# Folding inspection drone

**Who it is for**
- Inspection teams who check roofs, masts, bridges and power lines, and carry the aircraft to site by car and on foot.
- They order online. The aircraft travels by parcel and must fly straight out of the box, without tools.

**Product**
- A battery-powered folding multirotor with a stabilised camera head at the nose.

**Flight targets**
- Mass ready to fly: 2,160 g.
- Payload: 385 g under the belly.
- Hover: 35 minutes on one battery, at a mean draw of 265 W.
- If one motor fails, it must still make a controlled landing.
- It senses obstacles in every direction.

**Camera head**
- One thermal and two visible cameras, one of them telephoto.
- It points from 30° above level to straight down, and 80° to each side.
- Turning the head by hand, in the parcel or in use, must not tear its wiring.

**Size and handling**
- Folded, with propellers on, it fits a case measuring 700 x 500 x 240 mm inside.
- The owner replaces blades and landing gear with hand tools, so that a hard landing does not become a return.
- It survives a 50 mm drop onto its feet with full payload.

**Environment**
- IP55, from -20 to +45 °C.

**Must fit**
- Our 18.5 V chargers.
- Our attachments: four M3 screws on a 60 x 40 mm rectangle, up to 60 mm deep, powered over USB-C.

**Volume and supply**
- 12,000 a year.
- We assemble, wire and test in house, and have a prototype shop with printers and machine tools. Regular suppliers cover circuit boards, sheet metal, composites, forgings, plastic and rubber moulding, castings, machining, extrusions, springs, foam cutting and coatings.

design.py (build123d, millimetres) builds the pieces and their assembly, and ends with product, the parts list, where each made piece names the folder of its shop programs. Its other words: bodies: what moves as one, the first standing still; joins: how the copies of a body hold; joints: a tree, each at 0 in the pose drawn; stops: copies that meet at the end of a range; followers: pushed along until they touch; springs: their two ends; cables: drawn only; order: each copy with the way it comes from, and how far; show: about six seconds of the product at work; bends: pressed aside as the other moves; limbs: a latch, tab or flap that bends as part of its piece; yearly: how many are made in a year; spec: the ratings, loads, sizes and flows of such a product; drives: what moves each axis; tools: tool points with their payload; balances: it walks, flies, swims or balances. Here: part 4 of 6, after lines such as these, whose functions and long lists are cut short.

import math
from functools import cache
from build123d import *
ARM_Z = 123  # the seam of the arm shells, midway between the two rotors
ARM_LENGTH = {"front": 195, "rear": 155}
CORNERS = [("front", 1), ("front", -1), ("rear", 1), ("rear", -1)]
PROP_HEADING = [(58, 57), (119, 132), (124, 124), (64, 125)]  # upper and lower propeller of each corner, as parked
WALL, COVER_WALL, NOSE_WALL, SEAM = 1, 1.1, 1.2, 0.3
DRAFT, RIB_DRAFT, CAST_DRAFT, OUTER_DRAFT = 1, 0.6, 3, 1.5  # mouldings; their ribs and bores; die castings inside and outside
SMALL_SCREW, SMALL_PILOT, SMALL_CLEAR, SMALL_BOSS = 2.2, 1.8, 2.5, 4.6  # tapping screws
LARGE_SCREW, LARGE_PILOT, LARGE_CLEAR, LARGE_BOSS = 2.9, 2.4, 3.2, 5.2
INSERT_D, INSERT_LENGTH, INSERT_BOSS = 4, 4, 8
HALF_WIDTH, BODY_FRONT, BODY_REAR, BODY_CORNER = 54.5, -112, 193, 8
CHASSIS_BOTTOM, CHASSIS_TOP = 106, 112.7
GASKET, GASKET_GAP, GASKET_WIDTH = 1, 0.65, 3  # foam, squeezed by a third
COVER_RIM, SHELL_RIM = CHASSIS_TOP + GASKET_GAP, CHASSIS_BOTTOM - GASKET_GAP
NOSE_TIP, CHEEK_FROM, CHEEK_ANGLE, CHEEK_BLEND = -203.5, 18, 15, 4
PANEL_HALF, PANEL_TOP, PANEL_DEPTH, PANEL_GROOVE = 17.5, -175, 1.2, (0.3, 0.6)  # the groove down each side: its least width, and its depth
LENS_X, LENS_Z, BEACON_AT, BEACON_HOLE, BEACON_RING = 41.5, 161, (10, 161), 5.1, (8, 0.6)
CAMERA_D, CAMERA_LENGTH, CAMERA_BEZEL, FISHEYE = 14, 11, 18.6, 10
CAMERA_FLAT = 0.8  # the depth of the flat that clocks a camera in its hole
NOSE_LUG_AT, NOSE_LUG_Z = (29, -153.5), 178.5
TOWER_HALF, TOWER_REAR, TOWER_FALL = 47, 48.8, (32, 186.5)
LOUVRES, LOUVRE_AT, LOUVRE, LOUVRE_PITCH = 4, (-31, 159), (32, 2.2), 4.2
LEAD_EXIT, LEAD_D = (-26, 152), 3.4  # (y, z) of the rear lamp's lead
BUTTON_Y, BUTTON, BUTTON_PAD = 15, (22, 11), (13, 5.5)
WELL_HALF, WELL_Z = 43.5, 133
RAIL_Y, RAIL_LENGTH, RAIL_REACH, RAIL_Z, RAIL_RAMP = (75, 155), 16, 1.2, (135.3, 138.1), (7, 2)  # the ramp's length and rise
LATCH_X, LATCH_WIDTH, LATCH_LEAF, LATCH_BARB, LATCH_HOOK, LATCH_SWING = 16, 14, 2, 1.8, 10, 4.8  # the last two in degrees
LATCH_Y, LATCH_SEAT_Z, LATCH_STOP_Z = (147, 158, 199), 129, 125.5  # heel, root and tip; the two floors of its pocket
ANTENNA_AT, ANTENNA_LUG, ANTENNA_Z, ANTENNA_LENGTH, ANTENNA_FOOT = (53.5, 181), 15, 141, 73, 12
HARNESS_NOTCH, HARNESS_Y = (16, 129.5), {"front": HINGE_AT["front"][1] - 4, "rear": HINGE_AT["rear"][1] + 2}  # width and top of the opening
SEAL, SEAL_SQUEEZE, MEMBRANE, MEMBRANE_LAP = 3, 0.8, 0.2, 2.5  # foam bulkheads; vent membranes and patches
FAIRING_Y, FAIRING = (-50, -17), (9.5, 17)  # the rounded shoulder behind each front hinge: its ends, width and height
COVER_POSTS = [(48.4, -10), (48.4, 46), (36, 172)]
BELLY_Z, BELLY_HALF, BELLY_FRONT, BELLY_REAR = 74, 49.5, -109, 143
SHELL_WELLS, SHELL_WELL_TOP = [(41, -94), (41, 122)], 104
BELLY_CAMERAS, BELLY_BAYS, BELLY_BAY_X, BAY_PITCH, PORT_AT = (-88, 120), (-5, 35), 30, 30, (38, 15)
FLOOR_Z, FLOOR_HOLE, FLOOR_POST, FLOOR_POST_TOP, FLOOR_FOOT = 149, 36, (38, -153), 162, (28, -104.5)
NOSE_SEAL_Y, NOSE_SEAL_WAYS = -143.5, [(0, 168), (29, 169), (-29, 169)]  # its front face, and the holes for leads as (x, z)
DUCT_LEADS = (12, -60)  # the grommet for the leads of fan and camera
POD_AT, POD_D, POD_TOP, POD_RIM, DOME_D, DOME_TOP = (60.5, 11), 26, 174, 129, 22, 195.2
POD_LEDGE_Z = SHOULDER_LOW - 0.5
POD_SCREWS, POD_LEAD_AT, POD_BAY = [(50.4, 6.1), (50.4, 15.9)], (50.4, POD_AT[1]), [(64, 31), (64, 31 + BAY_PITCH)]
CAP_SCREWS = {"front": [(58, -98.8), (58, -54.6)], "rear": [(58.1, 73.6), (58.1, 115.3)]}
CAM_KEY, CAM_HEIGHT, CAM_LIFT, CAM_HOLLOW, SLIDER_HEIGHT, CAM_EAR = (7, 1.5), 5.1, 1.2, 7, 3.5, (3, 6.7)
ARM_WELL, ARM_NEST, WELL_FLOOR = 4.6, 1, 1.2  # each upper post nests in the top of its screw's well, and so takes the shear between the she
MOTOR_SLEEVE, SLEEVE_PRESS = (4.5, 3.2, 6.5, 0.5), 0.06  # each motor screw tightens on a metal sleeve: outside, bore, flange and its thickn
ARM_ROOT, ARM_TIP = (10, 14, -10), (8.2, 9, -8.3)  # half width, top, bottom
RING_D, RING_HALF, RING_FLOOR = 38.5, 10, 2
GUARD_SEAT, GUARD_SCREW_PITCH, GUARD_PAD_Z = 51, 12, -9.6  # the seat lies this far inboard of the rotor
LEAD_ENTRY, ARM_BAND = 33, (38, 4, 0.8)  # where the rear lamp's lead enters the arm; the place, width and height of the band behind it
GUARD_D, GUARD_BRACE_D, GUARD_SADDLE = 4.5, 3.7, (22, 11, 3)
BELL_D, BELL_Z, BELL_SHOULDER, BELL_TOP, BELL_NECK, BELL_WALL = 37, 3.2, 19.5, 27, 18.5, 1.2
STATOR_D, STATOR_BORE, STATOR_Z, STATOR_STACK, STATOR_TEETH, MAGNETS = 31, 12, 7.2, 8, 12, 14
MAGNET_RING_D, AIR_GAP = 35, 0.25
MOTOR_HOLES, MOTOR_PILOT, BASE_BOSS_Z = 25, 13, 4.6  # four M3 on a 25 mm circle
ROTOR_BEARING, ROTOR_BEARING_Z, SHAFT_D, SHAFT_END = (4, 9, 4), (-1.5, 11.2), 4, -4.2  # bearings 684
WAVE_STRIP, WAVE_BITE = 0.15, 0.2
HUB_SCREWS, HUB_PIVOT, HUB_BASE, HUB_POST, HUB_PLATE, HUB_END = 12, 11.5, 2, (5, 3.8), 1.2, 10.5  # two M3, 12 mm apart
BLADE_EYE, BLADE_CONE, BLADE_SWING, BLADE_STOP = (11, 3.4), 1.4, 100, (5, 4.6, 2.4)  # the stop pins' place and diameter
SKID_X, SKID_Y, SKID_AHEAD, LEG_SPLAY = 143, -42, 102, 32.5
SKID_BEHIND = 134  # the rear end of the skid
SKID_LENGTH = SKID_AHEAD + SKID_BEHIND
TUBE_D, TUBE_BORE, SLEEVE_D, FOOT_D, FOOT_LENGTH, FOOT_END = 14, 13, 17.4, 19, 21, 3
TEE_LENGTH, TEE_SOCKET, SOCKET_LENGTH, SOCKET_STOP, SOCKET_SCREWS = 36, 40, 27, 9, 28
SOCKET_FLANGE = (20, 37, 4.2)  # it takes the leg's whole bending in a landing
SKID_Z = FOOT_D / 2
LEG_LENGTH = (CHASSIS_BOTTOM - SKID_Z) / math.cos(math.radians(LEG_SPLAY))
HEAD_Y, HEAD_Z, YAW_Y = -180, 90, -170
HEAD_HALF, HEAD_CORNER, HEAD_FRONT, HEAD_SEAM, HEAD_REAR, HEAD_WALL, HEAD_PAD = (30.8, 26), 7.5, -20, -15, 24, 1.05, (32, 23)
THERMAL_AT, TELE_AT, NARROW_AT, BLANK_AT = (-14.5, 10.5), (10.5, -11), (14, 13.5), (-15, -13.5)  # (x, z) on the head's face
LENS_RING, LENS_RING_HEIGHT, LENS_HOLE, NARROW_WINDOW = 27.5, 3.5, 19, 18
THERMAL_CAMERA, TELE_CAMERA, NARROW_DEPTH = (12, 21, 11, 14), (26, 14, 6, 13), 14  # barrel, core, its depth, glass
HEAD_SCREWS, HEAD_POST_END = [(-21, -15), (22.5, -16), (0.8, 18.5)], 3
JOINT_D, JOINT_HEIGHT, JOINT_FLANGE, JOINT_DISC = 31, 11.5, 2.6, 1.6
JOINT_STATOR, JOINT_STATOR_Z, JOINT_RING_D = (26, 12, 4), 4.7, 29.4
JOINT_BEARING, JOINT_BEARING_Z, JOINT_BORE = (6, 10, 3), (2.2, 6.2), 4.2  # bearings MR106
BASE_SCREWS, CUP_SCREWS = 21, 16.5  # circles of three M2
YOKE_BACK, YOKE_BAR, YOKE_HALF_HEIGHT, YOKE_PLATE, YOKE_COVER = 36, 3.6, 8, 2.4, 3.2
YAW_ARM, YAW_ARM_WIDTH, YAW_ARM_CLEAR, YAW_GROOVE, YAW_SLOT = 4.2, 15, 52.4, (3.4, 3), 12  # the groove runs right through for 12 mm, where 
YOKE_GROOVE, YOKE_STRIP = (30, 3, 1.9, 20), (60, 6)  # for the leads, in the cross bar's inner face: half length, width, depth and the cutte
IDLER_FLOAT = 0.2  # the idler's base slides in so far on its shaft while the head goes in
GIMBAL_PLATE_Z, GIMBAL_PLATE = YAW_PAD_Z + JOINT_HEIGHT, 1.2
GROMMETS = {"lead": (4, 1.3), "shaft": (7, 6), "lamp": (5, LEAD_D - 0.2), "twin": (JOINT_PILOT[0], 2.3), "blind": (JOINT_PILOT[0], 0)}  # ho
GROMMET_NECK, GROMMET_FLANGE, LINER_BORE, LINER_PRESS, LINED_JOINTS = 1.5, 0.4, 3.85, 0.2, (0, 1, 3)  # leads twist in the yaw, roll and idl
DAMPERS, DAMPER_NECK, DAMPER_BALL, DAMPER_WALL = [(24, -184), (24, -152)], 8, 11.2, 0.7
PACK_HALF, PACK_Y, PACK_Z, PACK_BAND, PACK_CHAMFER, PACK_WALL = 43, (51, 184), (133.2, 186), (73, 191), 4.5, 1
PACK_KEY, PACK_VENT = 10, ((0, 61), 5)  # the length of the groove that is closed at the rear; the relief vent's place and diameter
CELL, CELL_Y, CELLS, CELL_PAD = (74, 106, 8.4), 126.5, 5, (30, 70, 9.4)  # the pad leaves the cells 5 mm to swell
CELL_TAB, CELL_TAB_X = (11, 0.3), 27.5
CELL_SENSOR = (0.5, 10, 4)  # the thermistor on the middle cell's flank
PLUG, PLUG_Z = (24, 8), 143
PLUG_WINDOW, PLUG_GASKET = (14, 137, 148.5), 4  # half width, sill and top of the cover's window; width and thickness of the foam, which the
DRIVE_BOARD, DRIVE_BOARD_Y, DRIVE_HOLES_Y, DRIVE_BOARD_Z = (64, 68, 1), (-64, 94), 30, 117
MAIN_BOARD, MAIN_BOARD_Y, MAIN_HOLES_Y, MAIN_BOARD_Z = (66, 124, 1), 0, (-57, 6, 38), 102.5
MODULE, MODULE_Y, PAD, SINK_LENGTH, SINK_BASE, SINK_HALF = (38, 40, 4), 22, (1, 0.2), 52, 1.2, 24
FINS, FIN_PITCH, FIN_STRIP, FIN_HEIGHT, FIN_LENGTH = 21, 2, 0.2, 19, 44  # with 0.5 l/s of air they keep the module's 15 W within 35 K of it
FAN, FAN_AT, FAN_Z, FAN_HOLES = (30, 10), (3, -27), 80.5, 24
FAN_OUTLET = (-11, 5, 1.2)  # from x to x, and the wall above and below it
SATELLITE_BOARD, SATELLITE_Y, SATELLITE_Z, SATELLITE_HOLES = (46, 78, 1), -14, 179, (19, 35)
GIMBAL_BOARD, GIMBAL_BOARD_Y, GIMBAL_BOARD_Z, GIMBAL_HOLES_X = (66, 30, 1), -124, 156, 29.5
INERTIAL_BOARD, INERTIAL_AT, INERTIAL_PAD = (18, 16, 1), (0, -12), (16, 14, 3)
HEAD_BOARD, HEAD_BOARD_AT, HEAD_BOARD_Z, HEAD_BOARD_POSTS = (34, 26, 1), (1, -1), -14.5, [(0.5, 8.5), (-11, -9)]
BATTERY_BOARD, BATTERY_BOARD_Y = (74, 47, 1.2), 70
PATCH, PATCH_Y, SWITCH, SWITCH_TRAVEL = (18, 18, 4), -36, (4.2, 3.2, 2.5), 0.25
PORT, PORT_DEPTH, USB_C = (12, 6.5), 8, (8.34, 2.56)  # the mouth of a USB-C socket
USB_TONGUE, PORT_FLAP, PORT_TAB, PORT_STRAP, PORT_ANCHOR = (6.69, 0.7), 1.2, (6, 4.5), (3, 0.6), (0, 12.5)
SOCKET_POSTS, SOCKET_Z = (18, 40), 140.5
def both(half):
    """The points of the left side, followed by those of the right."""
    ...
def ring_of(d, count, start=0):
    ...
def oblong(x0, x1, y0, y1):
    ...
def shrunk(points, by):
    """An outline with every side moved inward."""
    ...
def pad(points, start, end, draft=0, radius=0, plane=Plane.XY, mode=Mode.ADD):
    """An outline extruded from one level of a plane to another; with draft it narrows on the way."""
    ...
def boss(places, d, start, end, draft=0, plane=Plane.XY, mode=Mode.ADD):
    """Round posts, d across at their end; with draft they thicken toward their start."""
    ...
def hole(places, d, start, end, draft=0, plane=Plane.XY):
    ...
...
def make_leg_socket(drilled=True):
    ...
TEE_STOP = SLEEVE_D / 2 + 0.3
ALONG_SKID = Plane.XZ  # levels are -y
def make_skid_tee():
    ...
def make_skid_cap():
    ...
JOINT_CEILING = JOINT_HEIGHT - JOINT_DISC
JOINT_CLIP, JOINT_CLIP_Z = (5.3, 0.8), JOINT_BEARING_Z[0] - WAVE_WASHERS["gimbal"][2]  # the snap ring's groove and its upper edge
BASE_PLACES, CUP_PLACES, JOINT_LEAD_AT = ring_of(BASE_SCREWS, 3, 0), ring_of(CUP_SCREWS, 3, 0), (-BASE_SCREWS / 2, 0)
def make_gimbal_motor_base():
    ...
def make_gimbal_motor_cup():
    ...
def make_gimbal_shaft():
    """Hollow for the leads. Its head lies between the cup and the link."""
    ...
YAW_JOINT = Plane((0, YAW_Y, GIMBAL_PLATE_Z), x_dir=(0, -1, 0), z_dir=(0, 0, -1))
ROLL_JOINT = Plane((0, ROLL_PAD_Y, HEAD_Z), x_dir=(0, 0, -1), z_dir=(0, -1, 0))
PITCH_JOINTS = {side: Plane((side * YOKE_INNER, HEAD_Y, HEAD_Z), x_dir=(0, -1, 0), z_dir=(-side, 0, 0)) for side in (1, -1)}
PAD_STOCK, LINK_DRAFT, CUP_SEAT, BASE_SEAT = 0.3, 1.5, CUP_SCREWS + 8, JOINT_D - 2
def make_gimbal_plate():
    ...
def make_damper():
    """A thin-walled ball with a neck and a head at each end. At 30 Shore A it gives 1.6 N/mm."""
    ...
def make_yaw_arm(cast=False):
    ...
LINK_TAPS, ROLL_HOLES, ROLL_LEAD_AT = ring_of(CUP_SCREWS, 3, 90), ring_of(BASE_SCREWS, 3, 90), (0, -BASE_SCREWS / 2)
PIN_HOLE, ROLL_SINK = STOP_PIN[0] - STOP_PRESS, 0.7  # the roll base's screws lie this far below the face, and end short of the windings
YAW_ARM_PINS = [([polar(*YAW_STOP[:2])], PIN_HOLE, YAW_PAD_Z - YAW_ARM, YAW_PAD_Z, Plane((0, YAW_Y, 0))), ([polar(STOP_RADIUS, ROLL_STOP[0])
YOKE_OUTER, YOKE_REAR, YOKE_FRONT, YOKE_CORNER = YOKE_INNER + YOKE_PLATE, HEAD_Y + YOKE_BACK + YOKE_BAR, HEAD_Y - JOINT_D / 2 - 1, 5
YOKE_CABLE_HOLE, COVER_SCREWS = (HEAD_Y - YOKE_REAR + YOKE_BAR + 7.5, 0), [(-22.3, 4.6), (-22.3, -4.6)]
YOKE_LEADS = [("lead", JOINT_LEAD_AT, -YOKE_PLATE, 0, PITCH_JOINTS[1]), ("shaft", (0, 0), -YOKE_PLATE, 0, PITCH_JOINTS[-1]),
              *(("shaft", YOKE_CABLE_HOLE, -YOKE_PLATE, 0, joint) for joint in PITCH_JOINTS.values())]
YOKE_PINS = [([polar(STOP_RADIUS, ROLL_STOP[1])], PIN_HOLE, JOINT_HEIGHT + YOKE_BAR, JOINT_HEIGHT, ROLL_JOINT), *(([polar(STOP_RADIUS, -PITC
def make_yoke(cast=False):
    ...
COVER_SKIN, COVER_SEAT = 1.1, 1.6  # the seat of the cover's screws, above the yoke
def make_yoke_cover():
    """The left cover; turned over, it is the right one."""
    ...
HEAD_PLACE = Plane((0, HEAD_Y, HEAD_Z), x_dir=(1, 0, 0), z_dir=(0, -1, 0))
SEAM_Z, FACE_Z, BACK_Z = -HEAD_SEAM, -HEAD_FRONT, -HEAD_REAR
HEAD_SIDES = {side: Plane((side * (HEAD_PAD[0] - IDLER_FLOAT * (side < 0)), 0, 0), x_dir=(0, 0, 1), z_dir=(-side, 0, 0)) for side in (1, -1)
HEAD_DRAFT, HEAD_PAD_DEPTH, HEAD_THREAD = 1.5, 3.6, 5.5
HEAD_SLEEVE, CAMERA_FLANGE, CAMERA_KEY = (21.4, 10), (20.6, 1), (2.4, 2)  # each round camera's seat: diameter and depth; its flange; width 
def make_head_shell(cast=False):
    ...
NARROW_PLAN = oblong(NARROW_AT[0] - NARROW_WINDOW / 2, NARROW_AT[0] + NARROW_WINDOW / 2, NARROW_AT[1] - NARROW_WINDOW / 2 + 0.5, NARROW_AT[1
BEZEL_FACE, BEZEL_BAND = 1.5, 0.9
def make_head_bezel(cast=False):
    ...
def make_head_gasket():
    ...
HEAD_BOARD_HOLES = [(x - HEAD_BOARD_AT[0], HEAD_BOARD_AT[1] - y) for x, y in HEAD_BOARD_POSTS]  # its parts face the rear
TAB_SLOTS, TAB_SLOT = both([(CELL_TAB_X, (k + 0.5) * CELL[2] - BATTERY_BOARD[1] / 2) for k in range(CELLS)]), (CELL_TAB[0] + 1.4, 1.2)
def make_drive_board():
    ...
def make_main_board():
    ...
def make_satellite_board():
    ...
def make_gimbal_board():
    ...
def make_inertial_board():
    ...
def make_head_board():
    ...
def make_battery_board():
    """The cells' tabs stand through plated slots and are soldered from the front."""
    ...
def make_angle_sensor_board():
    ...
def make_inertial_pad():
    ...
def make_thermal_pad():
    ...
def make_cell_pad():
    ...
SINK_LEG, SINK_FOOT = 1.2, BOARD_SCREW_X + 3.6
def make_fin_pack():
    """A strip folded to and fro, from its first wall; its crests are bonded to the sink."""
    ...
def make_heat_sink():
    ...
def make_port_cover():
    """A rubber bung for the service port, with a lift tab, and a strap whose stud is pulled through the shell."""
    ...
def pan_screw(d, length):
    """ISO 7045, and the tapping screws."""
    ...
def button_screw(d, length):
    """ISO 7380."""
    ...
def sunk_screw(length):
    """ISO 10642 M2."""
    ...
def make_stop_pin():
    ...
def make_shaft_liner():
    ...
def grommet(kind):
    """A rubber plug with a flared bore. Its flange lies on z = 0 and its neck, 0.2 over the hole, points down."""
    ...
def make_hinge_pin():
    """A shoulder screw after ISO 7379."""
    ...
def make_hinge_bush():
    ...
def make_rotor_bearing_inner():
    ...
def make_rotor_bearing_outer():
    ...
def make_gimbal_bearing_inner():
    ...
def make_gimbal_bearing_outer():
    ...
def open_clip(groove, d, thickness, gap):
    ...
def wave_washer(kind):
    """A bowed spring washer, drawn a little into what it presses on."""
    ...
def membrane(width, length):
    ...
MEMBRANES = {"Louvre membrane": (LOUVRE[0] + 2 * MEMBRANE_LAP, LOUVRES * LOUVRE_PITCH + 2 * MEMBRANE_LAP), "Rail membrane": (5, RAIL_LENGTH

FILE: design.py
def make_louvre_membrane():
    with BuildPart() as patch:
        add(membrane(*MEMBRANES["Louvre membrane"]))
        hole([(LEAD_EXIT[0] - LOUVRE_AT[0], LEAD_EXIT[1] - LOUVRE_AT[1])], GROMMETS["lamp"][0] + 0.2, 0, MEMBRANE)
    return patch.part


def make_rail_membrane():
    return membrane(*MEMBRANES["Rail membrane"])


def make_yoke_strip():
    return membrane(*YOKE_STRIP)


def make_battery_vent():
    return membrane(*MEMBRANES["Battery vent"])


FEED_FUSE, FEED_FUSE_AT = (2.8, 7.2), (-11, PLUG_Z + 2.5)  # diameter and length; (x, z) on the back of the socket


def make_feed_fuse():
    with BuildPart() as fuse:
        boss(CENTRE, FEED_FUSE[0], 0, FEED_FUSE[1])
    return fuse.part


def make_shaft_clip():
    return open_clip(CLIP_GROOVE[0], 7, 0.6, 2.7)


def make_gimbal_clip():
    return open_clip(JOINT_CLIP[0], 7.2, JOINT_CLIP[1] - 0.05, 1.5)


def stator(d, bore, stack, overhang):
    """A stack of laminations with twelve wound teeth."""
    r, yoke = d / 2, bore / 2 + 1.7
    coil = 2 * (yoke + 0.4) * math.tan(math.pi / STATOR_TEETH) - 0.3
    with BuildPart() as part:
        turned(oblong(r - 0.8, r, 0, stack))
        with Locations((0, 0, stack / 2)), PolarLocations(r - 0.5, STATOR_TEETH, 180 / STATOR_TEETH):
            Box(3, 1.6, stack, mode=Mode.SUBTRACT)
        turned(oblong(bore / 2, yoke, 0, stack))
        with Locations((0, 0, stack / 2)), PolarLocations((yoke + r - 0.8) / 2, STATOR_TEETH):
            Box(r - yoke, 1.8, stack)
            Box(r - yoke - 1.8, coil, stack + 2 * overhang)
    return part.part


def magnet_ring(d, bore, height):
    """A steel flux ring lined with fourteen magnets."""
    with BuildPart() as ring:
        turned(oblong(bore / 2, d / 2, 0, height))
        with Locations((0, 0, height / 2)), PolarLocations(bore / 2, MAGNETS):
            Box(d - bore - 1.3, 1.4, height, mode=Mode.SUBTRACT)
    return ring.part


MAGNET_HEIGHT, JOINT_MAGNET_HEIGHT = STATOR_STACK + 1, JOINT_STATOR[2] + 1.2


def make_rotor_stator():
    return stator(STATOR_D, STATOR_BORE, STATOR_STACK, 2.1)


def make_rotor_magnets():
    return magnet_ring(MAGNET_RING_D, STATOR_D + 2 * AIR_GAP, MAGNET_HEIGHT)


def make_gimbal_stator():
    return stator(*JOINT_STATOR, 0.8)


def make_gimbal_magnets():
    return magnet_ring(JOINT_RING_D, JOINT_STATOR[0] + 2 * AIR_GAP, JOINT_MAGNET_HEIGHT)


def tube(length):
    with BuildPart() as part:
        turned(oblong(TUBE_BORE / 2, TUBE_D / 2, 0, length))
    return part.part


STRUT_LENGTH = LEG_LENGTH - TEE_STOP - SOCKET_STOP


def make_strut():
    return tube(STRUT_LENGTH)


def make_skid():
    return tube(SKID_LENGTH)


def lens_glass(d, thickness, crown):
    with BuildPart() as glass:
        with BuildSketch(Plane.XZ):
            with BuildLine():
                Polyline((0, thickness + crown), (0, 0), (d / 2, 0), (d / 2, thickness))
                TangentArc((0, thickness + crown), (d / 2, thickness), tangent=(1, 0))
            make_face()
        revolve(axis=Axis.Z)
    return glass.part


def make_navigation_camera():
    r = CAMERA_BEZEL / 2
    with BuildPart() as camera:
        turned([(0, -CAMERA_LENGTH), (CAMERA_D / 2, -CAMERA_LENGTH), (CAMERA_D / 2, 0), (r, 0), (r, 1.2), (r - 0.6, 1.8), (r - 1.8, 1.8), (r - 2.8, 0.6), (FISHEYE / 2, 0.6), (FISHEYE / 2, -1), (0, -1)])
        pad(oblong(-r, r, -r, CAMERA_FLAT - CAMERA_D / 2), 0, -CAMERA_LENGTH, mode=Mode.SUBTRACT)
    return camera.part


def make_fisheye_lens():
    return lens_glass(FISHEYE, 1.8, 1.8)


def head_camera(barrel, core, depth, glass):
    """A lens barrel with a keyed flange, on a square sensor core; its front is at z = 0."""
    r, flange, seat = LENS_HOLE / 2 - 0.05, CAMERA_FLANGE[0] / 2, -HEAD_SLEEVE[1]
    with BuildPart() as camera:
        turned([(0, -barrel), (r - 1, -barrel), (r - 1, seat - CAMERA_FLANGE[1]), (flange, seat - CAMERA_FLANGE[1]), (flange, seat), (r, seat), (r, -0.4), (r - 0.4, 0), (r - 1, 0), (glass / 2, -1.2), (glass / 2, -2.5), (0, -2.5)])
        pad(oblong(-CAMERA_KEY[0] / 2, CAMERA_KEY[0] / 2, 0.2 - flange, 1 - r), seat, seat + CAMERA_KEY[1])
        pad(oblong(-core / 2, core / 2, -core / 2, core / 2), -barrel, -barrel - depth, radius=2.5)
    return camera.part


def make_thermal_camera():
    return head_camera(*THERMAL_CAMERA)


def make_thermal_window():
    return lens_glass(THERMAL_CAMERA[3], 1.2, 0.8)


def make_telephoto_camera():
    return head_camera(*TELE_CAMERA)


def make_telephoto_lens():
    return lens_glass(TELE_CAMERA[3], 1.2, 1)


def make_narrow_camera():
    with BuildPart() as camera:
        pad(shrunk(NARROW_PLAN, -0.4), 0, -2, radius=4.4)
        pad(shrunk(NARROW_PLAN, 1.5), -2, -NARROW_DEPTH, radius=2)
        hole([NARROW_AT], 9, 0, -1.5)
    return camera.part


def make_narrow_window():
    with BuildPart() as window:
        pad(shrunk(NARROW_PLAN, 0.7), 0, 1, radius=3.3)
    return window.part


def make_antenna():
    """A rod antenna on a round foot, which stands in a socket of the cover."""
    foot, r = WELL_Z - ANTENNA_Z, ANTENNA_FOOT / 2
    with BuildPart() as antenna:
        turned([(0, foot), (r - 0.4, foot), (r, foot + 0.4), (r, 0.6), (4.8, 1.5), (4.8, 10.5), (4.3, 11.5), (4.3, 13.5), (4.7, 14.5), (4.6, 21.5), (4.1, 22.5), (3.9, ANTENNA_LENGTH), (0, ANTENNA_LENGTH)])
        fillet(antenna.edges().sort_by(Axis.Z)[-1], 3)
    return antenna.part


def led(d, height):
    with BuildPart() as lamp:
        turned([(0, 0), (d / 2 + 0.4, 0), (d / 2 + 0.4, 1), (d / 2, 1), (d / 2, height), (0, height)])
        fillet(lamp.edges().sort_by(Axis.Z)[-1], d / 2 - 0.15)
        pad(oblong(-1.5, 1.5, -0.25, 0.25), 0, -4)
    return lamp.part


def make_arm_lamp():
    return led(3, 5.15)


def make_beacon():
    return led(5, 8.6)


def make_bay_insert():
    with BuildPart() as insert:
        turned(oblong(1.5, INSERT_D / 2, -INSERT_LENGTH, 0))
    return insert.part


def make_cell():
    (width, length, thickness), tip = CELL, BATTERY_BOARD_Y - BATTERY_BOARD[2] - 1.5 - CELL_Y
    seam = (thickness - TAB_SLOT[1]) / 2  # the tabs lie on the lower edges of their slots
    with BuildPart() as cell:
        pad(oblong(-width / 2, width / 2, -length / 2, length / 2), 0, thickness, radius=3)
        for side in (1, -1):
            pad(oblong(side * CELL_TAB_X - CELL_TAB[0] / 2, side * CELL_TAB_X + CELL_TAB[0] / 2, tip, -length / 2), seam, seam + CELL_TAB[1])
    return cell.part


PLUG_Y, BLADES, BLADE_PITCH, CONTACT, CONTACT_PLAY = (38.5, 56), 6, 3.5, (0.8, 5.5, 5), 0.15
SOCKET_Y, HOOD_WALL, HOOD_PLAY, LEAD_IN = (31, PLUG_Y[0] - 1, 46.6), 1.2, 0.1, 0.8  # the socket's back, face and mouth; the chamfers of its hood and of the plug's nose
SOCKET_MOUNT, SOCKET_EAR, SOCKET_SLEEVE = (3.6, 7, 9, 5), 2, (2.7, 8, 0.5)  # the rubber mount's bore, groove, flanges and height; the sleeve's bore, flange and its thickness


def make_battery_plug():
    with BuildPart() as plug:
        pad(oblong(-PLUG[0] / 2, PLUG[0] / 2, -PLUG[1] / 2, PLUG[1] / 2), -PLUG_Y[0], -PLUG_Y[1], plane=FRONT)
        chamfer(plug.edges().group_by(Axis.Y)[0], LEAD_IN)
        for y in (PACK_Y[0] - 1.2, PACK_Y[0] + 2 * PACK_WALL + 0.4):  # two flanges take the battery's wall between them
            pad(oblong(-PLUG[0] / 2 - 1.5, PLUG[0] / 2 + 1.5, -PLUG[1] / 2 - 1.5, PLUG[1] / 2 + 1), -y, -y - 1.1, plane=FRONT)
        with Locations((1, PLUG_Y[0], 0)), GridLocations(BLADE_PITCH, 0, BLADES, 1):  # off centre, as a key
            Box(CONTACT[0] + 2 * CONTACT_PLAY, 2 * CONTACT[1] + 2, CONTACT[2] + 4 * CONTACT_PLAY, mode=Mode.SUBTRACT)
    return plug.part


def make_battery_socket():
    """It floats 0.6 each way on two rubber mounts. Its hood takes the plug's nose, and centres the socket on it before the blades enter."""
    (x, y), (back, face, mouth), ear = SOCKET_POSTS, SOCKET_Y, SOCKET_MOUNT[2] / 2 + 0.5
    room = shrunk(oblong(-PLUG[0] / 2, PLUG[0] / 2, PLUG_Z - PLUG[1] / 2, PLUG_Z + PLUG[1] / 2), -HOOD_PLAY)
    half, tip = CONTACT[0] / 2, PLUG_Y[0] + CONTACT[1]
    blade = both([(half, face), (half, tip - LEAD_IN), (half / 3, tip)])
    with BuildPart() as socket:
        pad(oblong(-x - ear, x + ear, y - ear, y + ear), PLUG_Z - SOCKET_EAR / 2, PLUG_Z + SOCKET_EAR / 2, radius=3)
        pad(shrunk(room, -HOOD_WALL), -back, -mouth, plane=FRONT)
        pad(room, -face, -mouth, plane=FRONT, mode=Mode.SUBTRACT)
        pad(shrunk(room, -LEAD_IN), -mouth, 1 - mouth, math.degrees(math.atan(LEAD_IN)), plane=FRONT, mode=Mode.SUBTRACT)
        for place in GridLocations(BLADE_PITCH, 0, BLADES, 1).locations:
            pad(blade, -CONTACT[2] / 2, CONTACT[2] / 2, plane=Plane(Pos(1, 0, PLUG_Z) * place))
        hole(both([SOCKET_POSTS]), SOCKET_MOUNT[1], PLUG_Z - SOCKET_EAR / 2, PLUG_Z + SOCKET_EAR / 2)
    return socket.part


def make_socket_mount():
    bore, groove, flange, height = SOCKET_MOUNT
    with BuildPart() as mount:
        turned(oblong(bore / 2 - 0.05, flange / 2, 0, height))
        turned(oblong(groove / 2, flange / 2, (height - SOCKET_EAR) / 2, (height + SOCKET_EAR) / 2), Mode.SUBTRACT)
    return mount.part


def flanged_sleeve(d, length, bore, flange, thickness):
    """The flange stands on z = 0, and the tube points down."""
    with BuildPart() as sleeve:
        turned([(bore / 2, -length), (d / 2, -length), (d / 2, 0), (flange / 2, 0), (flange / 2, thickness), (bore / 2, thickness)])
    return sleeve.part


def make_socket_sleeve():
    return flanged_sleeve(SOCKET_MOUNT[0], SOCKET_MOUNT[3], *SOCKET_SLEEVE)


def make_motor_sleeve():
    d, bore, flange, thickness = MOTOR_SLEEVE
    return flanged_sleeve(d, RING_FLOOR - thickness, bore, flange, thickness)


def make_cell_thermistor():
    with BuildPart() as thermistor:
        Box(*CELL_SENSOR)
    return thermistor.part


def block(width, length, height):
    with BuildPart() as part:
        pad(oblong(-width / 2, width / 2, -length / 2, length / 2), 0, height, radius=min(1.5, width / 8))
    return part.part


def make_processor_module():
    return block(*MODULE)


def make_patch_antenna():
    return block(*PATCH)


SWITCH_CASE, PLUNGER_D = SWITCH[2] - 0.8, 2


def make_power_switch():
    with BuildPart() as switch:
        add(block(*SWITCH[:2], SWITCH_CASE))
        hole(CENTRE, PLUNGER_D + 0.1, SWITCH_CASE, 0.8 - SWITCH_TRAVEL)
    return switch.part


def make_switch_plunger():
    with BuildPart() as plunger:
        boss(CENTRE, PLUNGER_D, 0.8, SWITCH[2])
    return plunger.part


FAN_EAR = 2


def make_fan():
    """A blower that draws from above and blows toward +y."""
    size, height = FAN
    ears = [(x - FAN_AT[0], y - FAN_AT[1]) for x, y in FAN_SCREWS]
    with BuildPart() as fan:
        pad(oblong(-size / 2, size / 2, -size / 2, size / 2), 0, height, radius=2)
        hole(ears, 9, FAN_EAR, height)
        hole(ears, SMALL_CLEAR, 0, FAN_EAR)
        turned(oblong(5, 10.5, 1.2, height), Mode.SUBTRACT)
        pad(oblong(*FAN_OUTLET[:2], 0, size), FAN_OUTLET[2], height - FAN_OUTLET[2], mode=Mode.SUBTRACT)
        boss(CENTRE, 10, 1.2, height - 1)
        with Locations((0, 0, height / 2)), PolarLocations(7.2, 11):
            Box(5.2, 0.6, height - 3.4)
    return fan.part


def make_service_port():
    """A sealed USB-C socket; its mouth is at z = 0."""
    with BuildPart() as port:
        extrude(stadium(PORT, 0), WALL)
        extrude(stadium((PORT[0] + 3, PORT[1] + 3), WALL), PORT_DEPTH - WALL)
        extrude(stadium(USB_C, 0), 6.2, mode=Mode.SUBTRACT)
        pad(oblong(-USB_TONGUE[0] / 2, USB_TONGUE[0] / 2, -USB_TONGUE[1] / 2, USB_TONGUE[1] / 2), 1.2, 6.2)
    return port.part


# ================================================================ Where the copies stand
UP, DOWN = Location(), Rot(180, 0, 0)


def at(places, z, turn=UP):
    return [Pos(x, y, z) * turn for x, y in places]


def on(frames, places, z, turn=UP):
    return [frame * place for frame in frames for place in at(places, z, turn)]


ARMS = [hinge_place(end, side, ARM_Z) for end, side in CORNERS]
PODS = [arm * Pos(ARM_LENGTH[end], 0, 0) for arm, (end, _) in zip(ARMS, CORNERS)]
MOTORS = [pod * turn * Pos(0, 0, RING_HALF) for pod in PODS for turn in (UP, DOWN)]  # upper, then lower, of each corner
ROTORS = [Location(pod.position, (0, 0, angle)) * turn * Pos(0, 0, RING_HALF) for pod, angles in zip(PODS, PROP_HEADING) for angle, turn in zip(angles, (UP, DOWN))]
ROTOR_HAND = [-1, 1, 1, -1, 1, -1, -1, 1]  # 1 turns anticlockwise as seen from above
BLADE_Z = RING_HALF + BELL_TOP + HUB_BASE + BLADE_EYE[1] / 2
BLADE_PLACES = [[Location(pod.position, (0, 0, angle + half)) * Pos(HUB_PIVOT, 0, level * BLADE_Z) for half in (0, 180)] for pod, angles in zip(PODS, PROP_HEADING) for angle, level in zip(angles, (1, -1))]
GUARDS = [arm * Pos(ARM_LENGTH[end] - GUARD_SEAT, 0, GUARD_PAD_Z) for arm, (end, _) in zip(ARMS, CORNERS)][1:]  # the front left arm has none
LEGS = [Location((0, 0, 0), (0, 0, turn)) * Pos(SKID_X, s * SKID_Y, SKID_Z) * Rot(0, -LEG_SPLAY, 0) for s, turn in ((1, 0), (-1, 180))]
SKID_ENDS = [(SKID_AHEAD, SKID_BEHIND), (SKID_BEHIND, SKID_AHEAD)]  # the right leg is the left one, turned round
LEG_TOPS = [leg * Pos(0, 0, LEG_LENGTH) for leg in LEGS]
QUARTER = Rot(0, 0, 90)
JOINT_BASES = [YAW_JOINT.location, ROLL_JOINT.location * QUARTER, PITCH_JOINTS[1].location, PITCH_JOINTS[-1].location]  # yaw, roll, pitch, idler
JOINT_AXES = [YAW_JOINT.location * QUARTER, ROLL_JOINT.location, *(joint.location * QUARTER for joint in PITCH_JOINTS.values())]
JOINT_CUPS = [*JOINT_AXES[:3], JOINT_AXES[3] * Pos(0, 0, IDLER_FLOAT)]
HEAD = HEAD_PLACE.location
CAMERAS = [*(cheek(side).location for side in (1, -1)), *at(both([POD_AT]), DOME_TOP), *at([(0, y) for y in BELLY_CAMERAS], BELLY_Z, DOWN)]
DRIVE_BOARDS = [Location((0, y, DRIVE_BOARD_Z), (0, 0, turn)) for y, turn in zip(DRIVE_BOARD_Y, (0, 180))]
INERTIAL_PLACE, HEAD_BOARD_PLACE = Pos(*INERTIAL_AT, MAIN_BOARD_Z), HEAD * Pos(*HEAD_BOARD_AT, HEAD_BOARD_Z) * DOWN
HEAD_INSIDES = {side: HEAD * plane.location * Pos(0, 0, abs(plane.origin.X) - HEAD_HALF[0] + HEAD_WALL + lean(SEAM_Z, HEAD_DRAFT)) for side, plane in HEAD_SIDES.items()}
# The idler has one bearing, in which its shaft floats, so that the pitch motor alone places the head in the yoke.
JOINT_BEARINGS = [JOINT_BEARING_Z, JOINT_BEARING_Z, JOINT_BEARING_Z, JOINT_BEARING_Z[1:]]
LOUVRE_MEMBRANES = [Pos(side * (TOWER_HALF - lean(LOUVRE_AT[1] - COVER_RIM) - COVER_WALL - MEMBRANE / 2), *LOUVRE_AT) * Rot(0, -side * DRAFT, 0) * SIDE.location * Pos(0, 0, -MEMBRANE / 2) for side in (1, -1)]
HARNESS_SEALS = {end: [Pos(x, y, ARM_Z) * SIDE.location for x in (HALF_WIDTH - SEAL, -HALF_WIDTH)] for end, y in HARNESS_Y.items()}
BEACON = FRONT.location * Pos(*BEACON_AT, -NOSE_TIP - lean(BEACON_AT[1] - COVER_RIM) - PANEL_DEPTH - 7.6)
STOP_PINS = [plane.location * Pos(*places[0], start) * (UP if end > start else DOWN) for places, _, start, end, plane in YAW_ARM_PINS + YOKE_PINS]
YOKE_GROMMETS = [(kind, plane.location * Pos(*place, face) * (UP if face > other else DOWN)) for kind, place, face, other, plane in YOKE_LEADS]

# Each kind's places, with the piece that holds it
GROMMET_PLACES = {
    "lead": [("Gimbal plate-1", Pos(0, YAW_Y + BASE_SCREWS / 2, GIMBAL_PLATE_Z + GIMBAL_PLATE)), ("Yaw arm-1", ROLL_JOINT.location * Pos(*ROLL_LEAD_AT, lean(BASE_SCREWS / 2 - 2, LINK_DRAFT) - YAW_ARM) * DOWN),
             *(("Yoke-1", place) for kind, place in YOKE_GROMMETS if kind == "lead"),
             *((f"Gimbal motor base-{n}", joint * Pos(*JOINT_LEAD_AT, JOINT_FLANGE)) for n, joint in enumerate(JOINT_BASES[:3], 1)), *(("Top cover-1", place) for place in at(both([POD_LEAD_AT]), POD_LEDGE_Z))],
    "shaft": [("Gimbal plate-1", Pos(0, YAW_Y, GIMBAL_PLATE_Z + GIMBAL_PLATE)), *(("Yoke-1", place) for kind, place in YOKE_GROMMETS if kind == "shaft")],
    "lamp": [*(("Top cover-1", Plane((side * (TOWER_HALF - lean(LEAD_EXIT[1] - COVER_RIM)), *LEAD_EXIT), z_dir=(side, 0, 0)).location) for side in (1, -1)),
             *((f"Rear arm top-{n}", arm * Pos(LEAD_ENTRY, 0, arm_size("rear", LEAD_ENTRY)[1])) for n, arm in enumerate(ARMS[2:], 1))],
    "twin": [("Head shell-1", HEAD_INSIDES[-1]), ("Air duct-1", Pos(*DUCT_LEADS, DUCT_TOP))],
    "blind": [("Head shell-1", HEAD_INSIDES[1])]}
CELL_TOP = PACK_FLOOR + CELLS * CELL[2]
CELL_SENSOR_AT = ((CELL[0] + CELL_SENSOR[0]) / 2, CELL_Y, (PACK_FLOOR + CELL_TOP) / 2)

if __name__ == "__main__":
    gasket, dome, camera, fisheye, antenna, insert = make_shell_gasket(), make_pod_dome(), make_navigation_camera(), make_fisheye_lens(), make_antenna(), make_bay_insert()
    front_top, front_bottom, rear_top, rear_bottom, lens, lamp = make_front_arm_top(), make_front_arm_bottom(), make_rear_arm_top(), make_rear_arm_bottom(), make_lamp_lens(), make_arm_lamp()
    fixed_cam, sliding_cam, spring, pin, bush = make_fixed_cam(), make_sliding_cam(), make_hinge_spring(), make_hinge_pin(), make_hinge_bush()
    base, bell, shaft, wound, magnets, clip = make_motor_base(), make_motor_bell(), make_motor_shaft(), make_rotor_stator(), make_rotor_magnets(), make_shaft_clip()
    inner, outer, hub, hub_plate, left_hand, right_hand = make_rotor_bearing_inner(), make_rotor_bearing_outer(), make_propeller_hub(), make_hub_plate(), make_clockwise_blade(), make_anticlockwise_blade()
    socket, tee, strut, skid, foot = make_leg_socket(), make_skid_tee(), make_strut(), make_skid(), make_skid_cap()
    joint_base, joint_cup, joint_stator, joint_magnets, joint_clip, sensor = make_gimbal_motor_base(), make_gimbal_motor_cup(), make_gimbal_stator(), make_gimbal_magnets(), make_gimbal_clip(), make_angle_sensor_board()
    joint_shaft, joint_inner, joint_outer, cup_screw, damper, yoke_cover = make_gimbal_shaft(), make_gimbal_bearing_inner(), make_gimbal_bearing_outer(), sunk_screw(5), make_damper(), make_yoke_cover()
    drive_board, cell, stop_pin, liner, latch, fairing = make_drive_board(), make_cell(), make_stop_pin(), make_shaft_liner(), make_battery_latch(), make_side_fairing()
    front_seal, rear_seal, louvre_patch, rail_patch = make_front_harness_seal(), make_rear_harness_seal(), make_louvre_membrane(), make_rail_membrane()
    mount, socket_sleeve, motor_sleeve, side_seal = make_socket_mount(), make_socket_sleeve(), make_motor_sleeve(), make_side_seal()
    small, small_long, large = pan_screw(SMALL_SCREW, 6.5), pan_screw(SMALL_SCREW, 9.5), pan_screw(LARGE_SCREW, 9.5)
    assembly = Compound(children=[
        UP * make_chassis(),  # Chassis-1
        UP * make_top_cover(),  # Top cover-1
        UP * make_nose(),  # Nose-1
        UP * make_lower_shell(),  # Lower shell-1
        UP * make_nose_floor(),  # Nose floor-1
        *[Pos(0, 0, z) * gasket for z in (CHASSIS_TOP, CHASSIS_BOTTOM - GASKET)],  # Shell gasket
        Pos(0, GASKET_LAND[2] + PLUG_GASKET, 0) * FRONT.location * make_plug_gasket(),  # Plug gasket-1
        Pos(0, NOSE_SEAL_Y + SEAL, 0) * FRONT.location * make_nose_seal(),  # Nose seal-1
        *[Pos(side * floor_edge(COVER_RIM), 0, COVER_RIM) * Rot(0, -side * DRAFT, 0) * SIDE.location * Pos(0, 0, -SEAL * (side < 0)) * side_seal for side in (1, -1)],  # Side seal
        *[place * front_seal for place in HARNESS_SEALS["front"]],  # Front harness seal
        *[place * rear_seal for place in HARNESS_SEALS["rear"]],  # Rear harness seal
        *[place * louvre_patch for place in LOUVRE_MEMBRANES],  # Louvre membrane
        *[place * rail_patch for place in at(both([(WELL_HALF + COVER_WALL - MEMBRANES["Rail membrane"][0] / 2, y) for y in RAIL_Y]), WELL_Z - COVER_WALL - MEMBRANE)],  # Rail membrane
        *[Pos(x, 0, 0) * latch for x, _ in LATCH_SCREWS],  # Battery latch
        *[place * small for place in at(LATCH_SCREWS, LATCH_SEAT_Z + LATCH_LEAF)],  # Latch screw
        *[Location((side * (HALF_WIDTH + SEAM), sum(FAIRING_Y) / 2, CHASSIS_TOP), (0, 0, 90 - 90 * side)) * fairing for side in (1, -1)],  # Side fairing
        UP * make_left_side_pod(),  # Left side pod-1
        UP * make_right_side_pod(),  # Right side pod-1
        *[place * dome for place in at(both([POD_AT]), POD_TOP)],  # Pod dome
        Pos(0, BUTTON_Y, 0) * make_power_button(),  # Power button-1
        *[place * camera for place in CAMERAS],  # Navigation camera
        *[place * Pos(0, 0, -1) * fisheye for place in CAMERAS],  # Fisheye lens
        BEACON * make_beacon(),  # Beacon-1
        *[place * antenna for place in at(both([ANTENNA_AT]), ANTENNA_Z)],  # Antenna
        *[place * insert for place in at(BELLY_INSERTS, BELLY_Z, DOWN) + at(both(POD_BAY), POD_RIM, DOWN)],  # Bay insert
        Pos(*PORT_AT, BELLY_Z) * make_service_port(),  # Service port-1
        Pos(*PORT_AT, BELLY_Z) * make_port_cover(),  # Port cover-1
        *[place * large for place in at(both(COVER_POSTS), DECK_Z, DOWN) + at(both([FLOOR_POST]), FLOOR_POST_TOP - WALL, DOWN)],  # Cover screw
        *[place * small for place in at(both([NOSE_LUG_AT]), NOSE_LUG_Z, DOWN)],  # Nose screw
        *[place * small_long for place in at(both(POD_SCREWS), POD_LEDGE_Z - COVER_WALL, DOWN)],  # Pod screw
        *[place * pan_screw(2.5, 8) for place in at(both(SHELL_WELLS), SHELL_WELL_TOP - WALL, DOWN)],  # Shell screw
        *[place * pan_screw(2.5, 6) for place in at(both([FLOOR_FOOT]), COVER_RIM + WALL)],  # Floor screw
        *[place * drive_board for place in DRIVE_BOARDS],  # Drive board
        *[place * pan_screw(2, 6) for place in at(DRIVE_SCREWS, DRIVE_BOARD_Z + DRIVE_BOARD[2]) + at(both(MAIN_SCREWS[:1]), MAIN_UNDER_Z, DOWN)],  # Board screw
        Pos(0, MAIN_BOARD_Y, MAIN_UNDER_Z) * make_main_board(),  # Main board-1
        Pos(0, MODULE_Y, MAIN_UNDER_Z - MODULE[2]) * make_processor_module(),  # Processor module-1
        Pos(0, MODULE_Y, MAIN_UNDER_Z - MODULE[2] - PAD[0] + PAD[1]) * make_thermal_pad(),  # Thermal pad-1
        Pos(0, MODULE_Y, MAIN_UNDER_Z) * make_heat_sink(),  # Heat sink-1
        *[place * pan_screw(2, 8) for place in at(both(MAIN_SCREWS[1:3]), MAIN_UNDER_Z - SINK_LEG, DOWN)],  # Sink screw
        Pos(FIN_STRIP / 2 - FIN_HALF, MODULE_Y - FIN_LENGTH / 2, SINK_FACE_Z - FIN_HEIGHT) * make_fin_pack(),  # Fin pack-1
        UP * make_air_duct(),  # Air duct-1
        Pos(0, MODULE_Y, DUCT_TOP) * make_sink_gasket(),  # Sink gasket-1
        Pos(*FAN_AT, FAN_Z) * make_fan(),  # Fan-1
        *[place * small for place in at(FAN_SCREWS, FAN_Z + FAN_EAR)],  # Fan screw
        INERTIAL_PLACE * make_inertial_pad(),  # Inertial pad-1
        INERTIAL_PLACE * Pos(0, 0, INERTIAL_PAD[2]) * make_inertial_board(),  # Inertial board-1
        HEAD_BOARD_PLACE * make_head_board(),  # Head board-1
        *[place * pan_screw(2, 5) for place in on([HEAD_BOARD_PLACE], HEAD_BOARD_HOLES, HEAD_BOARD[2])],  # Head board screw
        Pos(0, SATELLITE_Y, SATELLITE_Z) * make_satellite_board(),  # Satellite board-1
        Pos(0, PATCH_Y, SATELLITE_Z + SATELLITE_BOARD[2]) * make_patch_antenna(),  # Patch antenna-1
        Pos(0, BUTTON_Y, SATELLITE_Z + SATELLITE_BOARD[2]) * make_power_switch(),  # Power switch-1
        Pos(0, BUTTON_Y, SATELLITE_Z + SATELLITE_BOARD[2]) * make_switch_plunger(),  # Switch plunger-1
        *[place * small for place in at(SATELLITE_SCREWS, SATELLITE_Z, DOWN)],  # Satellite screw
        Pos(0, GIMBAL_BOARD_Y, GIMBAL_BOARD_Z) * make_gimbal_board(),  # Gimbal board-1
        *[place * small for place in at(GIMBAL_BOARD_SCREWS, GIMBAL_BOARD_Z + GIMBAL_BOARD[2])],  # Gimbal board screw
        UP * make_battery_socket(),  # Battery socket-1
        *[place * mount for place in at(both([SOCKET_POSTS]), SOCKET_Z)],  # Socket mount
        *[place * socket_sleeve for place in at(both([SOCKET_POSTS]), SOCKET_Z + SOCKET_MOUNT[3])],  # Socket sleeve
        *[place * pan_screw(2.5, 10) for place in at(both([SOCKET_POSTS]), SOCKET_Z + SOCKET_MOUNT[3] + SOCKET_SLEEVE[2])],  # Socket screw
        Pos(FEED_FUSE_AT[0], SOCKET_Y[0], FEED_FUSE_AT[1]) * FRONT.location * make_feed_fuse(),  # Feed fuse-1
        UP * make_battery_case(),  # Battery case-1
        UP * make_battery_base(),  # Battery base-1
        Pos(*PACK_VENT[0], PACK_FLOOR) * make_battery_vent(),  # Battery vent-1
        *[Pos(0, CELL_Y, PACK_FLOOR + k * CELL[2]) * cell for k in range(CELLS)],  # Cell
        Pos(0, CELL_Y, CELL_TOP) * make_cell_pad(),  # Cell pad-1
        Pos(CELL_SENSOR_AT) * make_cell_thermistor(),  # Cell thermistor-1
        Pos(0, BATTERY_BOARD_Y, PACK_FLOOR + BATTERY_BOARD[1] / 2) * FRONT.location * make_battery_board(),  # Battery board-1
        Pos(0, 0, PLUG_Z) * make_battery_plug(),  # Battery plug-1
        *[arm * front_top for arm in ARMS[:2]],  # Front arm top
        *[arm * front_bottom for arm in ARMS[:2]],  # Front arm bottom
        *[arm * rear_top for arm in ARMS[2:]],  # Rear arm top
        *[arm * rear_bottom for arm in ARMS[2:]],  # Rear arm bottom
        *[place * small for arm, (end, _) in zip(ARMS, CORNERS) for place in on([arm], arm_screws(end), -ARM_NEST - WELL_FLOOR, DOWN)],  # Arm screw
        *[pod * lens for pod in PODS],  # Lamp lens
        *[pod * Pos(LAMP_X, 0, 0) * SIDE.location * lamp for pod in PODS],  # Arm lamp
        *[hinge_place(*corner, CHASSIS_TOP) * Rot(0, 0, cam_clock(*corner)) * fixed_cam for corner in CORNERS],  # Fixed cam
        *[hinge_place(*corner, CAM_FACE_Z) * sliding_cam for corner in CORNERS],  # Sliding cam
        *[hinge_place(*corner, CAM_FACE_Z + SLIDER_HEIGHT) * spring for corner in CORNERS],  # Hinge spring
        *[hinge_place(*corner, ARM_Z + ARM_ROOT[1]) * bush for corner in CORNERS],  # Hinge bush
        *[hinge_place(*corner, PIN_SEAT_Z) * pin for corner in CORNERS],  # Hinge pin
        UP * make_front_left_hinge_cap(),  # Front left hinge cap-1
        UP * make_front_right_hinge_cap(),  # Front right hinge cap-1
        UP * make_rear_left_hinge_cap(),  # Rear left hinge cap-1
        UP * make_rear_right_hinge_cap(),  # Rear right hinge cap-1
        *[place * large for end, side in CORNERS for place in at(flipped(CAP_SCREWS[end], side), DECK_Z, DOWN)],  # Cap screw
        GUARDS[0] * make_front_right_guard(),  # Front right guard-1
        GUARDS[0] * make_guard_bracket(),  # Guard bracket-1
        GUARDS[1] * make_rear_left_guard(),  # Rear left guard-1
        GUARDS[2] * make_rear_right_guard(),  # Rear right guard-1
        *[place * small_long for place in on(GUARDS, GUARD_HOLES, -GUARD_SADDLE[2], DOWN)],  # Guard screw
        *[motor * base for motor in MOTORS],  # Motor base
        *[place * motor_sleeve for place in on(MOTORS, ring_of(MOTOR_HOLES, 4, 45), MOTOR_SLEEVE[3] - RING_FLOOR, DOWN)],  # Motor sleeve
        *[place * button_screw(3, 6) for place in on(MOTORS, ring_of(MOTOR_HOLES, 4, 45), -RING_FLOOR, DOWN)],  # Motor screw
        *[motor * Pos(0, 0, STATOR_Z) * wound for motor in MOTORS],  # Rotor stator
        *[motor * Pos(0, 0, z) * outer for motor in MOTORS for z in ROTOR_BEARING_Z],  # Rotor bearing outer
        *[rotor * Pos(0, 0, z) * inner for rotor in ROTORS for z in ROTOR_BEARING_Z],  # Rotor bearing inner
        *[rotor * bell for rotor in ROTORS],  # Motor bell
        *[rotor * Pos(0, 0, MAGNET_SEAT_TOP - MAGNET_HEIGHT) * magnets for rotor in ROTORS],  # Rotor magnets
        *[rotor * shaft for rotor in ROTORS],  # Motor shaft
        *[rotor * Pos(0, 0, CLIP_Z) * QUARTER * wave_washer("rotor") for rotor in ROTORS],  # Rotor washer
        *[rotor * Pos(0, 0, CLIP_Z - 0.62) * clip for rotor in ROTORS],  # Shaft clip
        *[rotor * Pos(0, 0, BELL_TOP) * hub for rotor in ROTORS],  # Propeller hub
        *[place * button_screw(3, 8) for place in on(ROTORS, HUB_SCREW_PLACES, BELL_TOP + HUB_BASE)],  # Hub screw
        *[place * wave_washer("blade") for place in on(ROTORS, HUB_PIVOTS, BELL_TOP + HUB_BASE + BLADE_EYE[1] - WAVE_BITE / 2)],  # Blade washer
        *[rotor * Pos(0, 0, BELL_TOP + HUB_TOP) * hub_plate for rotor in ROTORS],  # Hub plate
        *[place * button_screw(2.5, 6) for place in on(ROTORS, HUB_PIVOTS, BELL_TOP + HUB_TOP + HUB_PLATE)],  # Blade screw
        *[place * left_hand for pair, hand in zip(BLADE_PLACES, ROTOR_HAND) if hand < 0 for place in pair],  # Clockwise blade
        *[place * right_hand for pair, hand in zip(BLADE_PLACES, ROTOR_HAND) if hand > 0 for place in pair],  # Anticlockwise blade
        *[top * socket for top in LEG_TOPS],  # Leg socket
        *[place * button_screw(3, 10) for place in at(LEG_SCREWS, CHASSIS_BOTTOM - SOCKET_FLANGE[2], DOWN)],  # Leg screw
        *[leg * Pos(0, 0, TEE_STOP) * strut for leg in LEGS],  # Strut
        *[leg * tee for leg in LEGS],  # Skid tee
        *[leg * Pos(0, ends[1], 0) * ALONG_SKID.location * skid for leg, ends in zip(LEGS, SKID_ENDS)],  # Skid
        *[leg * Rot(turn, 0, 0) * Pos(0, 0, reach + FOOT_END - FOOT_LENGTH) * foot for leg, ends in zip(LEGS, SKID_ENDS) for turn, reach in zip((90, -90), ends)],  # Skid cap
        *[place * damper for place in at(both(DAMPERS), FLOOR_Z)],  # Damper
        Pos(0, YAW_Y, GIMBAL_PLATE_Z) * make_gimbal_plate(),  # Gimbal plate-1
        *[joint * joint_base for joint in JOINT_BASES],  # Gimbal motor base
        *[joint * Pos(0, 0, JOINT_STATOR_Z) * joint_stator for joint in JOINT_BASES[:3]],  # Gimbal stator
        *[joint * Pos(0, 0, JOINT_FLANGE) * sensor for joint in JOINT_BASES[:3]],  # Angle sensor board
        *[joint * Pos(0, 0, z) * joint_outer for joint, levels in zip(JOINT_BASES, JOINT_BEARINGS) for z in levels],  # Gimbal bearing outer
        *[joint * Pos(0, 0, z) * joint_inner for joint, levels in zip(JOINT_AXES, JOINT_BEARINGS) for z in levels],  # Gimbal bearing inner
        *[joint * joint_cup for joint in JOINT_CUPS],  # Gimbal motor cup
        *[joint * joint_shaft for joint in JOINT_CUPS],  # Gimbal shaft
        *[joint * Pos(0, 0, JOINT_CEILING - JOINT_MAGNET_HEIGHT) * joint_magnets for joint in JOINT_CUPS[:3]],  # Gimbal magnets
        *[joint * Pos(0, 0, JOINT_CLIP_Z) * QUARTER * wave_washer("gimbal") for joint in JOINT_CUPS[:3]],  # Gimbal washer
        *[joint * Pos(0, 0, JOINT_CLIP_Z - JOINT_CLIP[1] + 0.03) * joint_clip for joint in JOINT_CUPS[:3]],  # Gimbal clip
        *[place * cup_screw for place in on(JOINT_CUPS, CUP_PLACES, JOINT_CEILING, DOWN)],  # Cup screw
        *[place * pan_screw(2, 4) for place in on(JOINT_BASES[:1], BASE_PLACES, -GIMBAL_PLATE, DOWN)],  # Yaw base screw
        *[place * sunk_screw(6) for place in on(JOINT_BASES[1:2], BASE_PLACES, ROLL_SINK - YAW_ARM, DOWN)],  # Roll base screw
        *[place * pan_screw(2, 5) for place in on(JOINT_BASES[2:], BASE_PLACES, -YOKE_PLATE, DOWN)],  # Pitch base screw
        UP * make_yaw_arm(),  # Yaw arm-1
        UP * make_yoke(),  # Yoke-1
        Pos(0, YOKE_REAR - YOKE_BAR + lean(YOKE_GROOVE[1] / 2, LINK_DRAFT), HEAD_Z) * FRONT.location * make_yoke_strip(),  # Yoke strip-1
        *[Pos(0, 0, HEAD_Z) * Rot(0, turn, 0) * Pos(0, 0, -HEAD_Z) * yoke_cover for turn in (0, 180)],  # Yoke cover
        *[place * pan_screw(2, 4) for place in on(JOINT_BASES[2:], COVER_SCREWS, -YOKE_PLATE - COVER_SEAT, DOWN)],  # Yoke cover screw
        *[JOINT_CUPS[j] * liner for j in LINED_JOINTS],  # Shaft liner
        *[place * stop_pin for place in STOP_PINS],  # Stop pin
        *[place * grommet("lead") for _, place in GROMMET_PLACES["lead"]],  # Lead grommet
        *[place * grommet("shaft") for _, place in GROMMET_PLACES["shaft"]],  # Shaft grommet
        *[place * grommet("lamp") for _, place in GROMMET_PLACES["lamp"]],  # Lamp grommet
        *[place * grommet("twin") for _, place in GROMMET_PLACES["twin"]],  # Twin grommet
        *[place * grommet("blind") for _, place in GROMMET_PLACES["blind"]],  # Blind grommet
        HEAD * make_head_shell(),  # Head shell-1
        HEAD * make_head_bezel(),  # Head bezel-1

        HEAD * Pos(0, 0, SEAM_Z) * make_head_gasket(),  # Head gasket-1
        *[place * pan_screw(2, 6) for place in on([HEAD], HEAD_SCREWS, -HEAD_POST_END - HEAD_WALL, DOWN)],  # Head screw
        HEAD * Pos(*THERMAL_AT, FACE_Z) * make_thermal_camera(),  # Thermal camera-1
        HEAD * Pos(*THERMAL_AT, FACE_Z - 2.5) * make_thermal_window(),  # Thermal window-1
        HEAD * Pos(*TELE_AT, FACE_Z) * make_telephoto_camera(),  # Telephoto camera-1
        HEAD * Pos(*TELE_AT, FACE_Z - 2.5) * make_telephoto_lens(),  # Telephoto lens-1
        HEAD * Pos(0, 0, FACE_Z - BEZEL_FACE) * make_narrow_camera(),  # Narrow camera-1
        HEAD * Pos(0, 0, FACE_Z - BEZEL_FACE) * make_narrow_window(),  # Narrow window-1
    ])


# Rails
#   18.5 V (15 to 21), 17 A in hover and 60 A at the most: five cells, through the battery board's 80 A fuse, high-side switches and shunts to the blade connector.
#     The battery's own controller lives on the cells. It wakes the monitor and closes the switches when the power button is held, and opens them
#     when it is held again on the ground, so nothing in the aircraft is live while it is off, and the battery goes in and out dead.
#     The monitor reads a thermistor on the middle cell; the one on the board only warns of hot switches.
#   18.5 V, 30 A peak each: battery socket to the front and the rear drive board, on twisted 14 AWG pairs with XT30 plugs.
#   18.5 V, 3 A: battery socket, through a 4 A fuse at the socket and four cores a pole, to the main board, where the flight controller measures it.
#     From there a 1.5 A fuse feeds the gimbal board and a 0.5 A fuse the head board, so that a short in the gimbal leaves the aircraft flying.
#   5 V, 4 A: the main board's converter, for the processor module, fan, lamps, beacon and the attachment on the belly port (0.5 A).
#   3.3 V, 2 A: the main board's second converter, for the flight controller, the inertial and satellite boards and the six navigation cameras.
#   3.3 V, 0.7 A: the head board's converter, for its three cameras and its gyroscope.
# Loads
#   Rotor motors, 7 A peak: one sensorless A4963 with three 12 A MOSFET half-bridges each, on a drive board; the flight controller loads their settings,
#     and a 20 mOhm shunt limits each to 7 A (10 A before that). Three-core 22 AWG lead round the hinge, MR30 plug.
#     All motors are wired alike. Each drive board crosses two phases at the sockets on one side, which reverses the front left and the rear right pair.
#   Gimbal motors, 0.6 A peak, and their angle sensors: one DRV8313 and two analogue inputs each on the gimbal board; seven-core leads through the hollow shafts.
#   Head gyroscope: the gimbal board's own SPI bus, on a six-core lead through all three shafts.
#   Cameras: each has a serialiser, which sends pictures and takes control and frame sync on one pair of micro-coaxial cores. The head's three pairs and its supply make one bundle.
#   Fan, lamps and beacon: low-side switches on the main board. Power button: the satellite board's lead, the main board and a blade to the battery's controller.
#   Stop: the flight controller drops all eight speed lines, and a pull-down holds each low if it falls silent; the battery's switches cut all. There are no brakes.
# Silicone sealant fills what the leads leave free in the foam seals, the twin grommets and the yoke's groove; it is not drawn
# The leads of the upper shell have 100 mm to spare, and those of the lower shell and the head's bezel 50, so that they are plugged in before these close.
# The plugs of lamps and cameras pass the holes before the split grommets go in. The gimbal is wired as a unit: its cores are threaded, and then pushed into their plugs.
CORNER_NAMES = ["front left", "front right", "rear left", "rear right"]
PLUG_COLUMN, PLUG_ROWS, PLUG_ROW_PITCH, PLUG_HEIGHT = 17, -26, 7.4, 0.5
MAIN_PLUGS = {name: (side * PLUG_COLUMN, PLUG_ROWS + k * PLUG_ROW_PITCH) for k, pair in enumerate([
    ("front left lamp", "front right lamp"), ("left nose camera", "right nose camera"), ("video", "gimbal"), ("rear left lamp", "rear right lamp"), ("front drive", "beacon"),
    ("left pod camera", "right pod camera"), ("satellite", "rear drive"), ("inertial", "power"), ("left antenna", "right antenna")]) for side, name in zip((1, -1), pair)}
MAIN_UNDER_PLUGS = {"front belly camera": (0, -56), "fan": (29, -44), "rear belly camera": (-14, 55), "service port": (29, -18)}
YOKE_LEAD_RISE, ROLL_BOW = 1.3, 7.5  # between the side plate and its cover; behind the yaw arm
DRIVE_PLUG_Y, DRIVE_SIGNAL_PLUG, DRIVE_POLE_X, DRIVE_MOUTH = 11, (17, 30), 2.5, 2.6
GIMBAL_PLUGS = {"roll": (-15, -9.5), "yaw": (0, -9.5), "pitch": (15, -9.5), "supply": (-17, 9.5), "gyro": (-8.4, 11)}
SATELLITE_PLUG, INERTIAL_PLUG = (15, 24), (0, 3.6)
HEAD_PLUGS = {"bundle": (-11, -2.5), "gyro": (-11, 2.5), "thermal": (-10, -9.5), "narrow": (10, -9.5), "telephoto": (10, 9.5)}
CELL_SENSOR_PLUG = (13.3, -11.4)
PACK_TERMINAL_X, SEAL_WAYS = 6.5, dict(zip(("yaw", "pitch", "video", "beacon", "gyro", "roll"), ring_of(3, 6, -90)))
LEAD_LANE, LEAD_WAVES = 5.1, (42, 6, 19, 8.5)  # from the arm's middle; the first crest, and the count, pitch and height of the crests
TWIST_RADIUS = 1.8
MOTOR_LEAD, POWER_LEAD, PACK_LEAD, SIGNAL_LEAD, FINE_LEAD = 2.6, 3.4, 4.4, 2.4, 1.1
GIMBAL_LEAD, VIDEO_LEAD, GYRO_LEAD, CAMERA_LEAD, SENSOR_CORES = 1.4, 1.3, 1, 0.9, 0.6


def cable(d, stops, finish="black rubber"):
    """A cable past the corners (body, point), bent round each at three diameters. It runs straight through a stop (body, point, direction)."""
    points = [Vector(point) for _, point, *_ in stops]
    through = [(stops[0][0], points[0], points[1] - points[0])]
    for before, corner, after, (body, _, *way) in zip(points, points[1:], points[2:], stops[1:]):
        into, out = (corner - before).normalized(), (after - corner).normalized()
        reach = 0 if way else 3.1 * d * math.tan(math.radians(into.get_angle(out)) / 2)
        through += [(body, corner - into * reach, into), (body, corner + out * reach, out)] if reach > 0.3 else [(body, corner, way[0] if way else into + out)]
    through.append((stops[-1][0], points[-1], points[-1] - points[-2]))
    return {"d": d, "finish": finish, "through": [[body, [round(v, 2) for v in point], [round(v, 3) for v in way.normalized()]] for body, point, way in through]}


def fixed(*points, side=1, body="frame"):
    return [(body, (side * x, y, z)) for x, y, z in points]
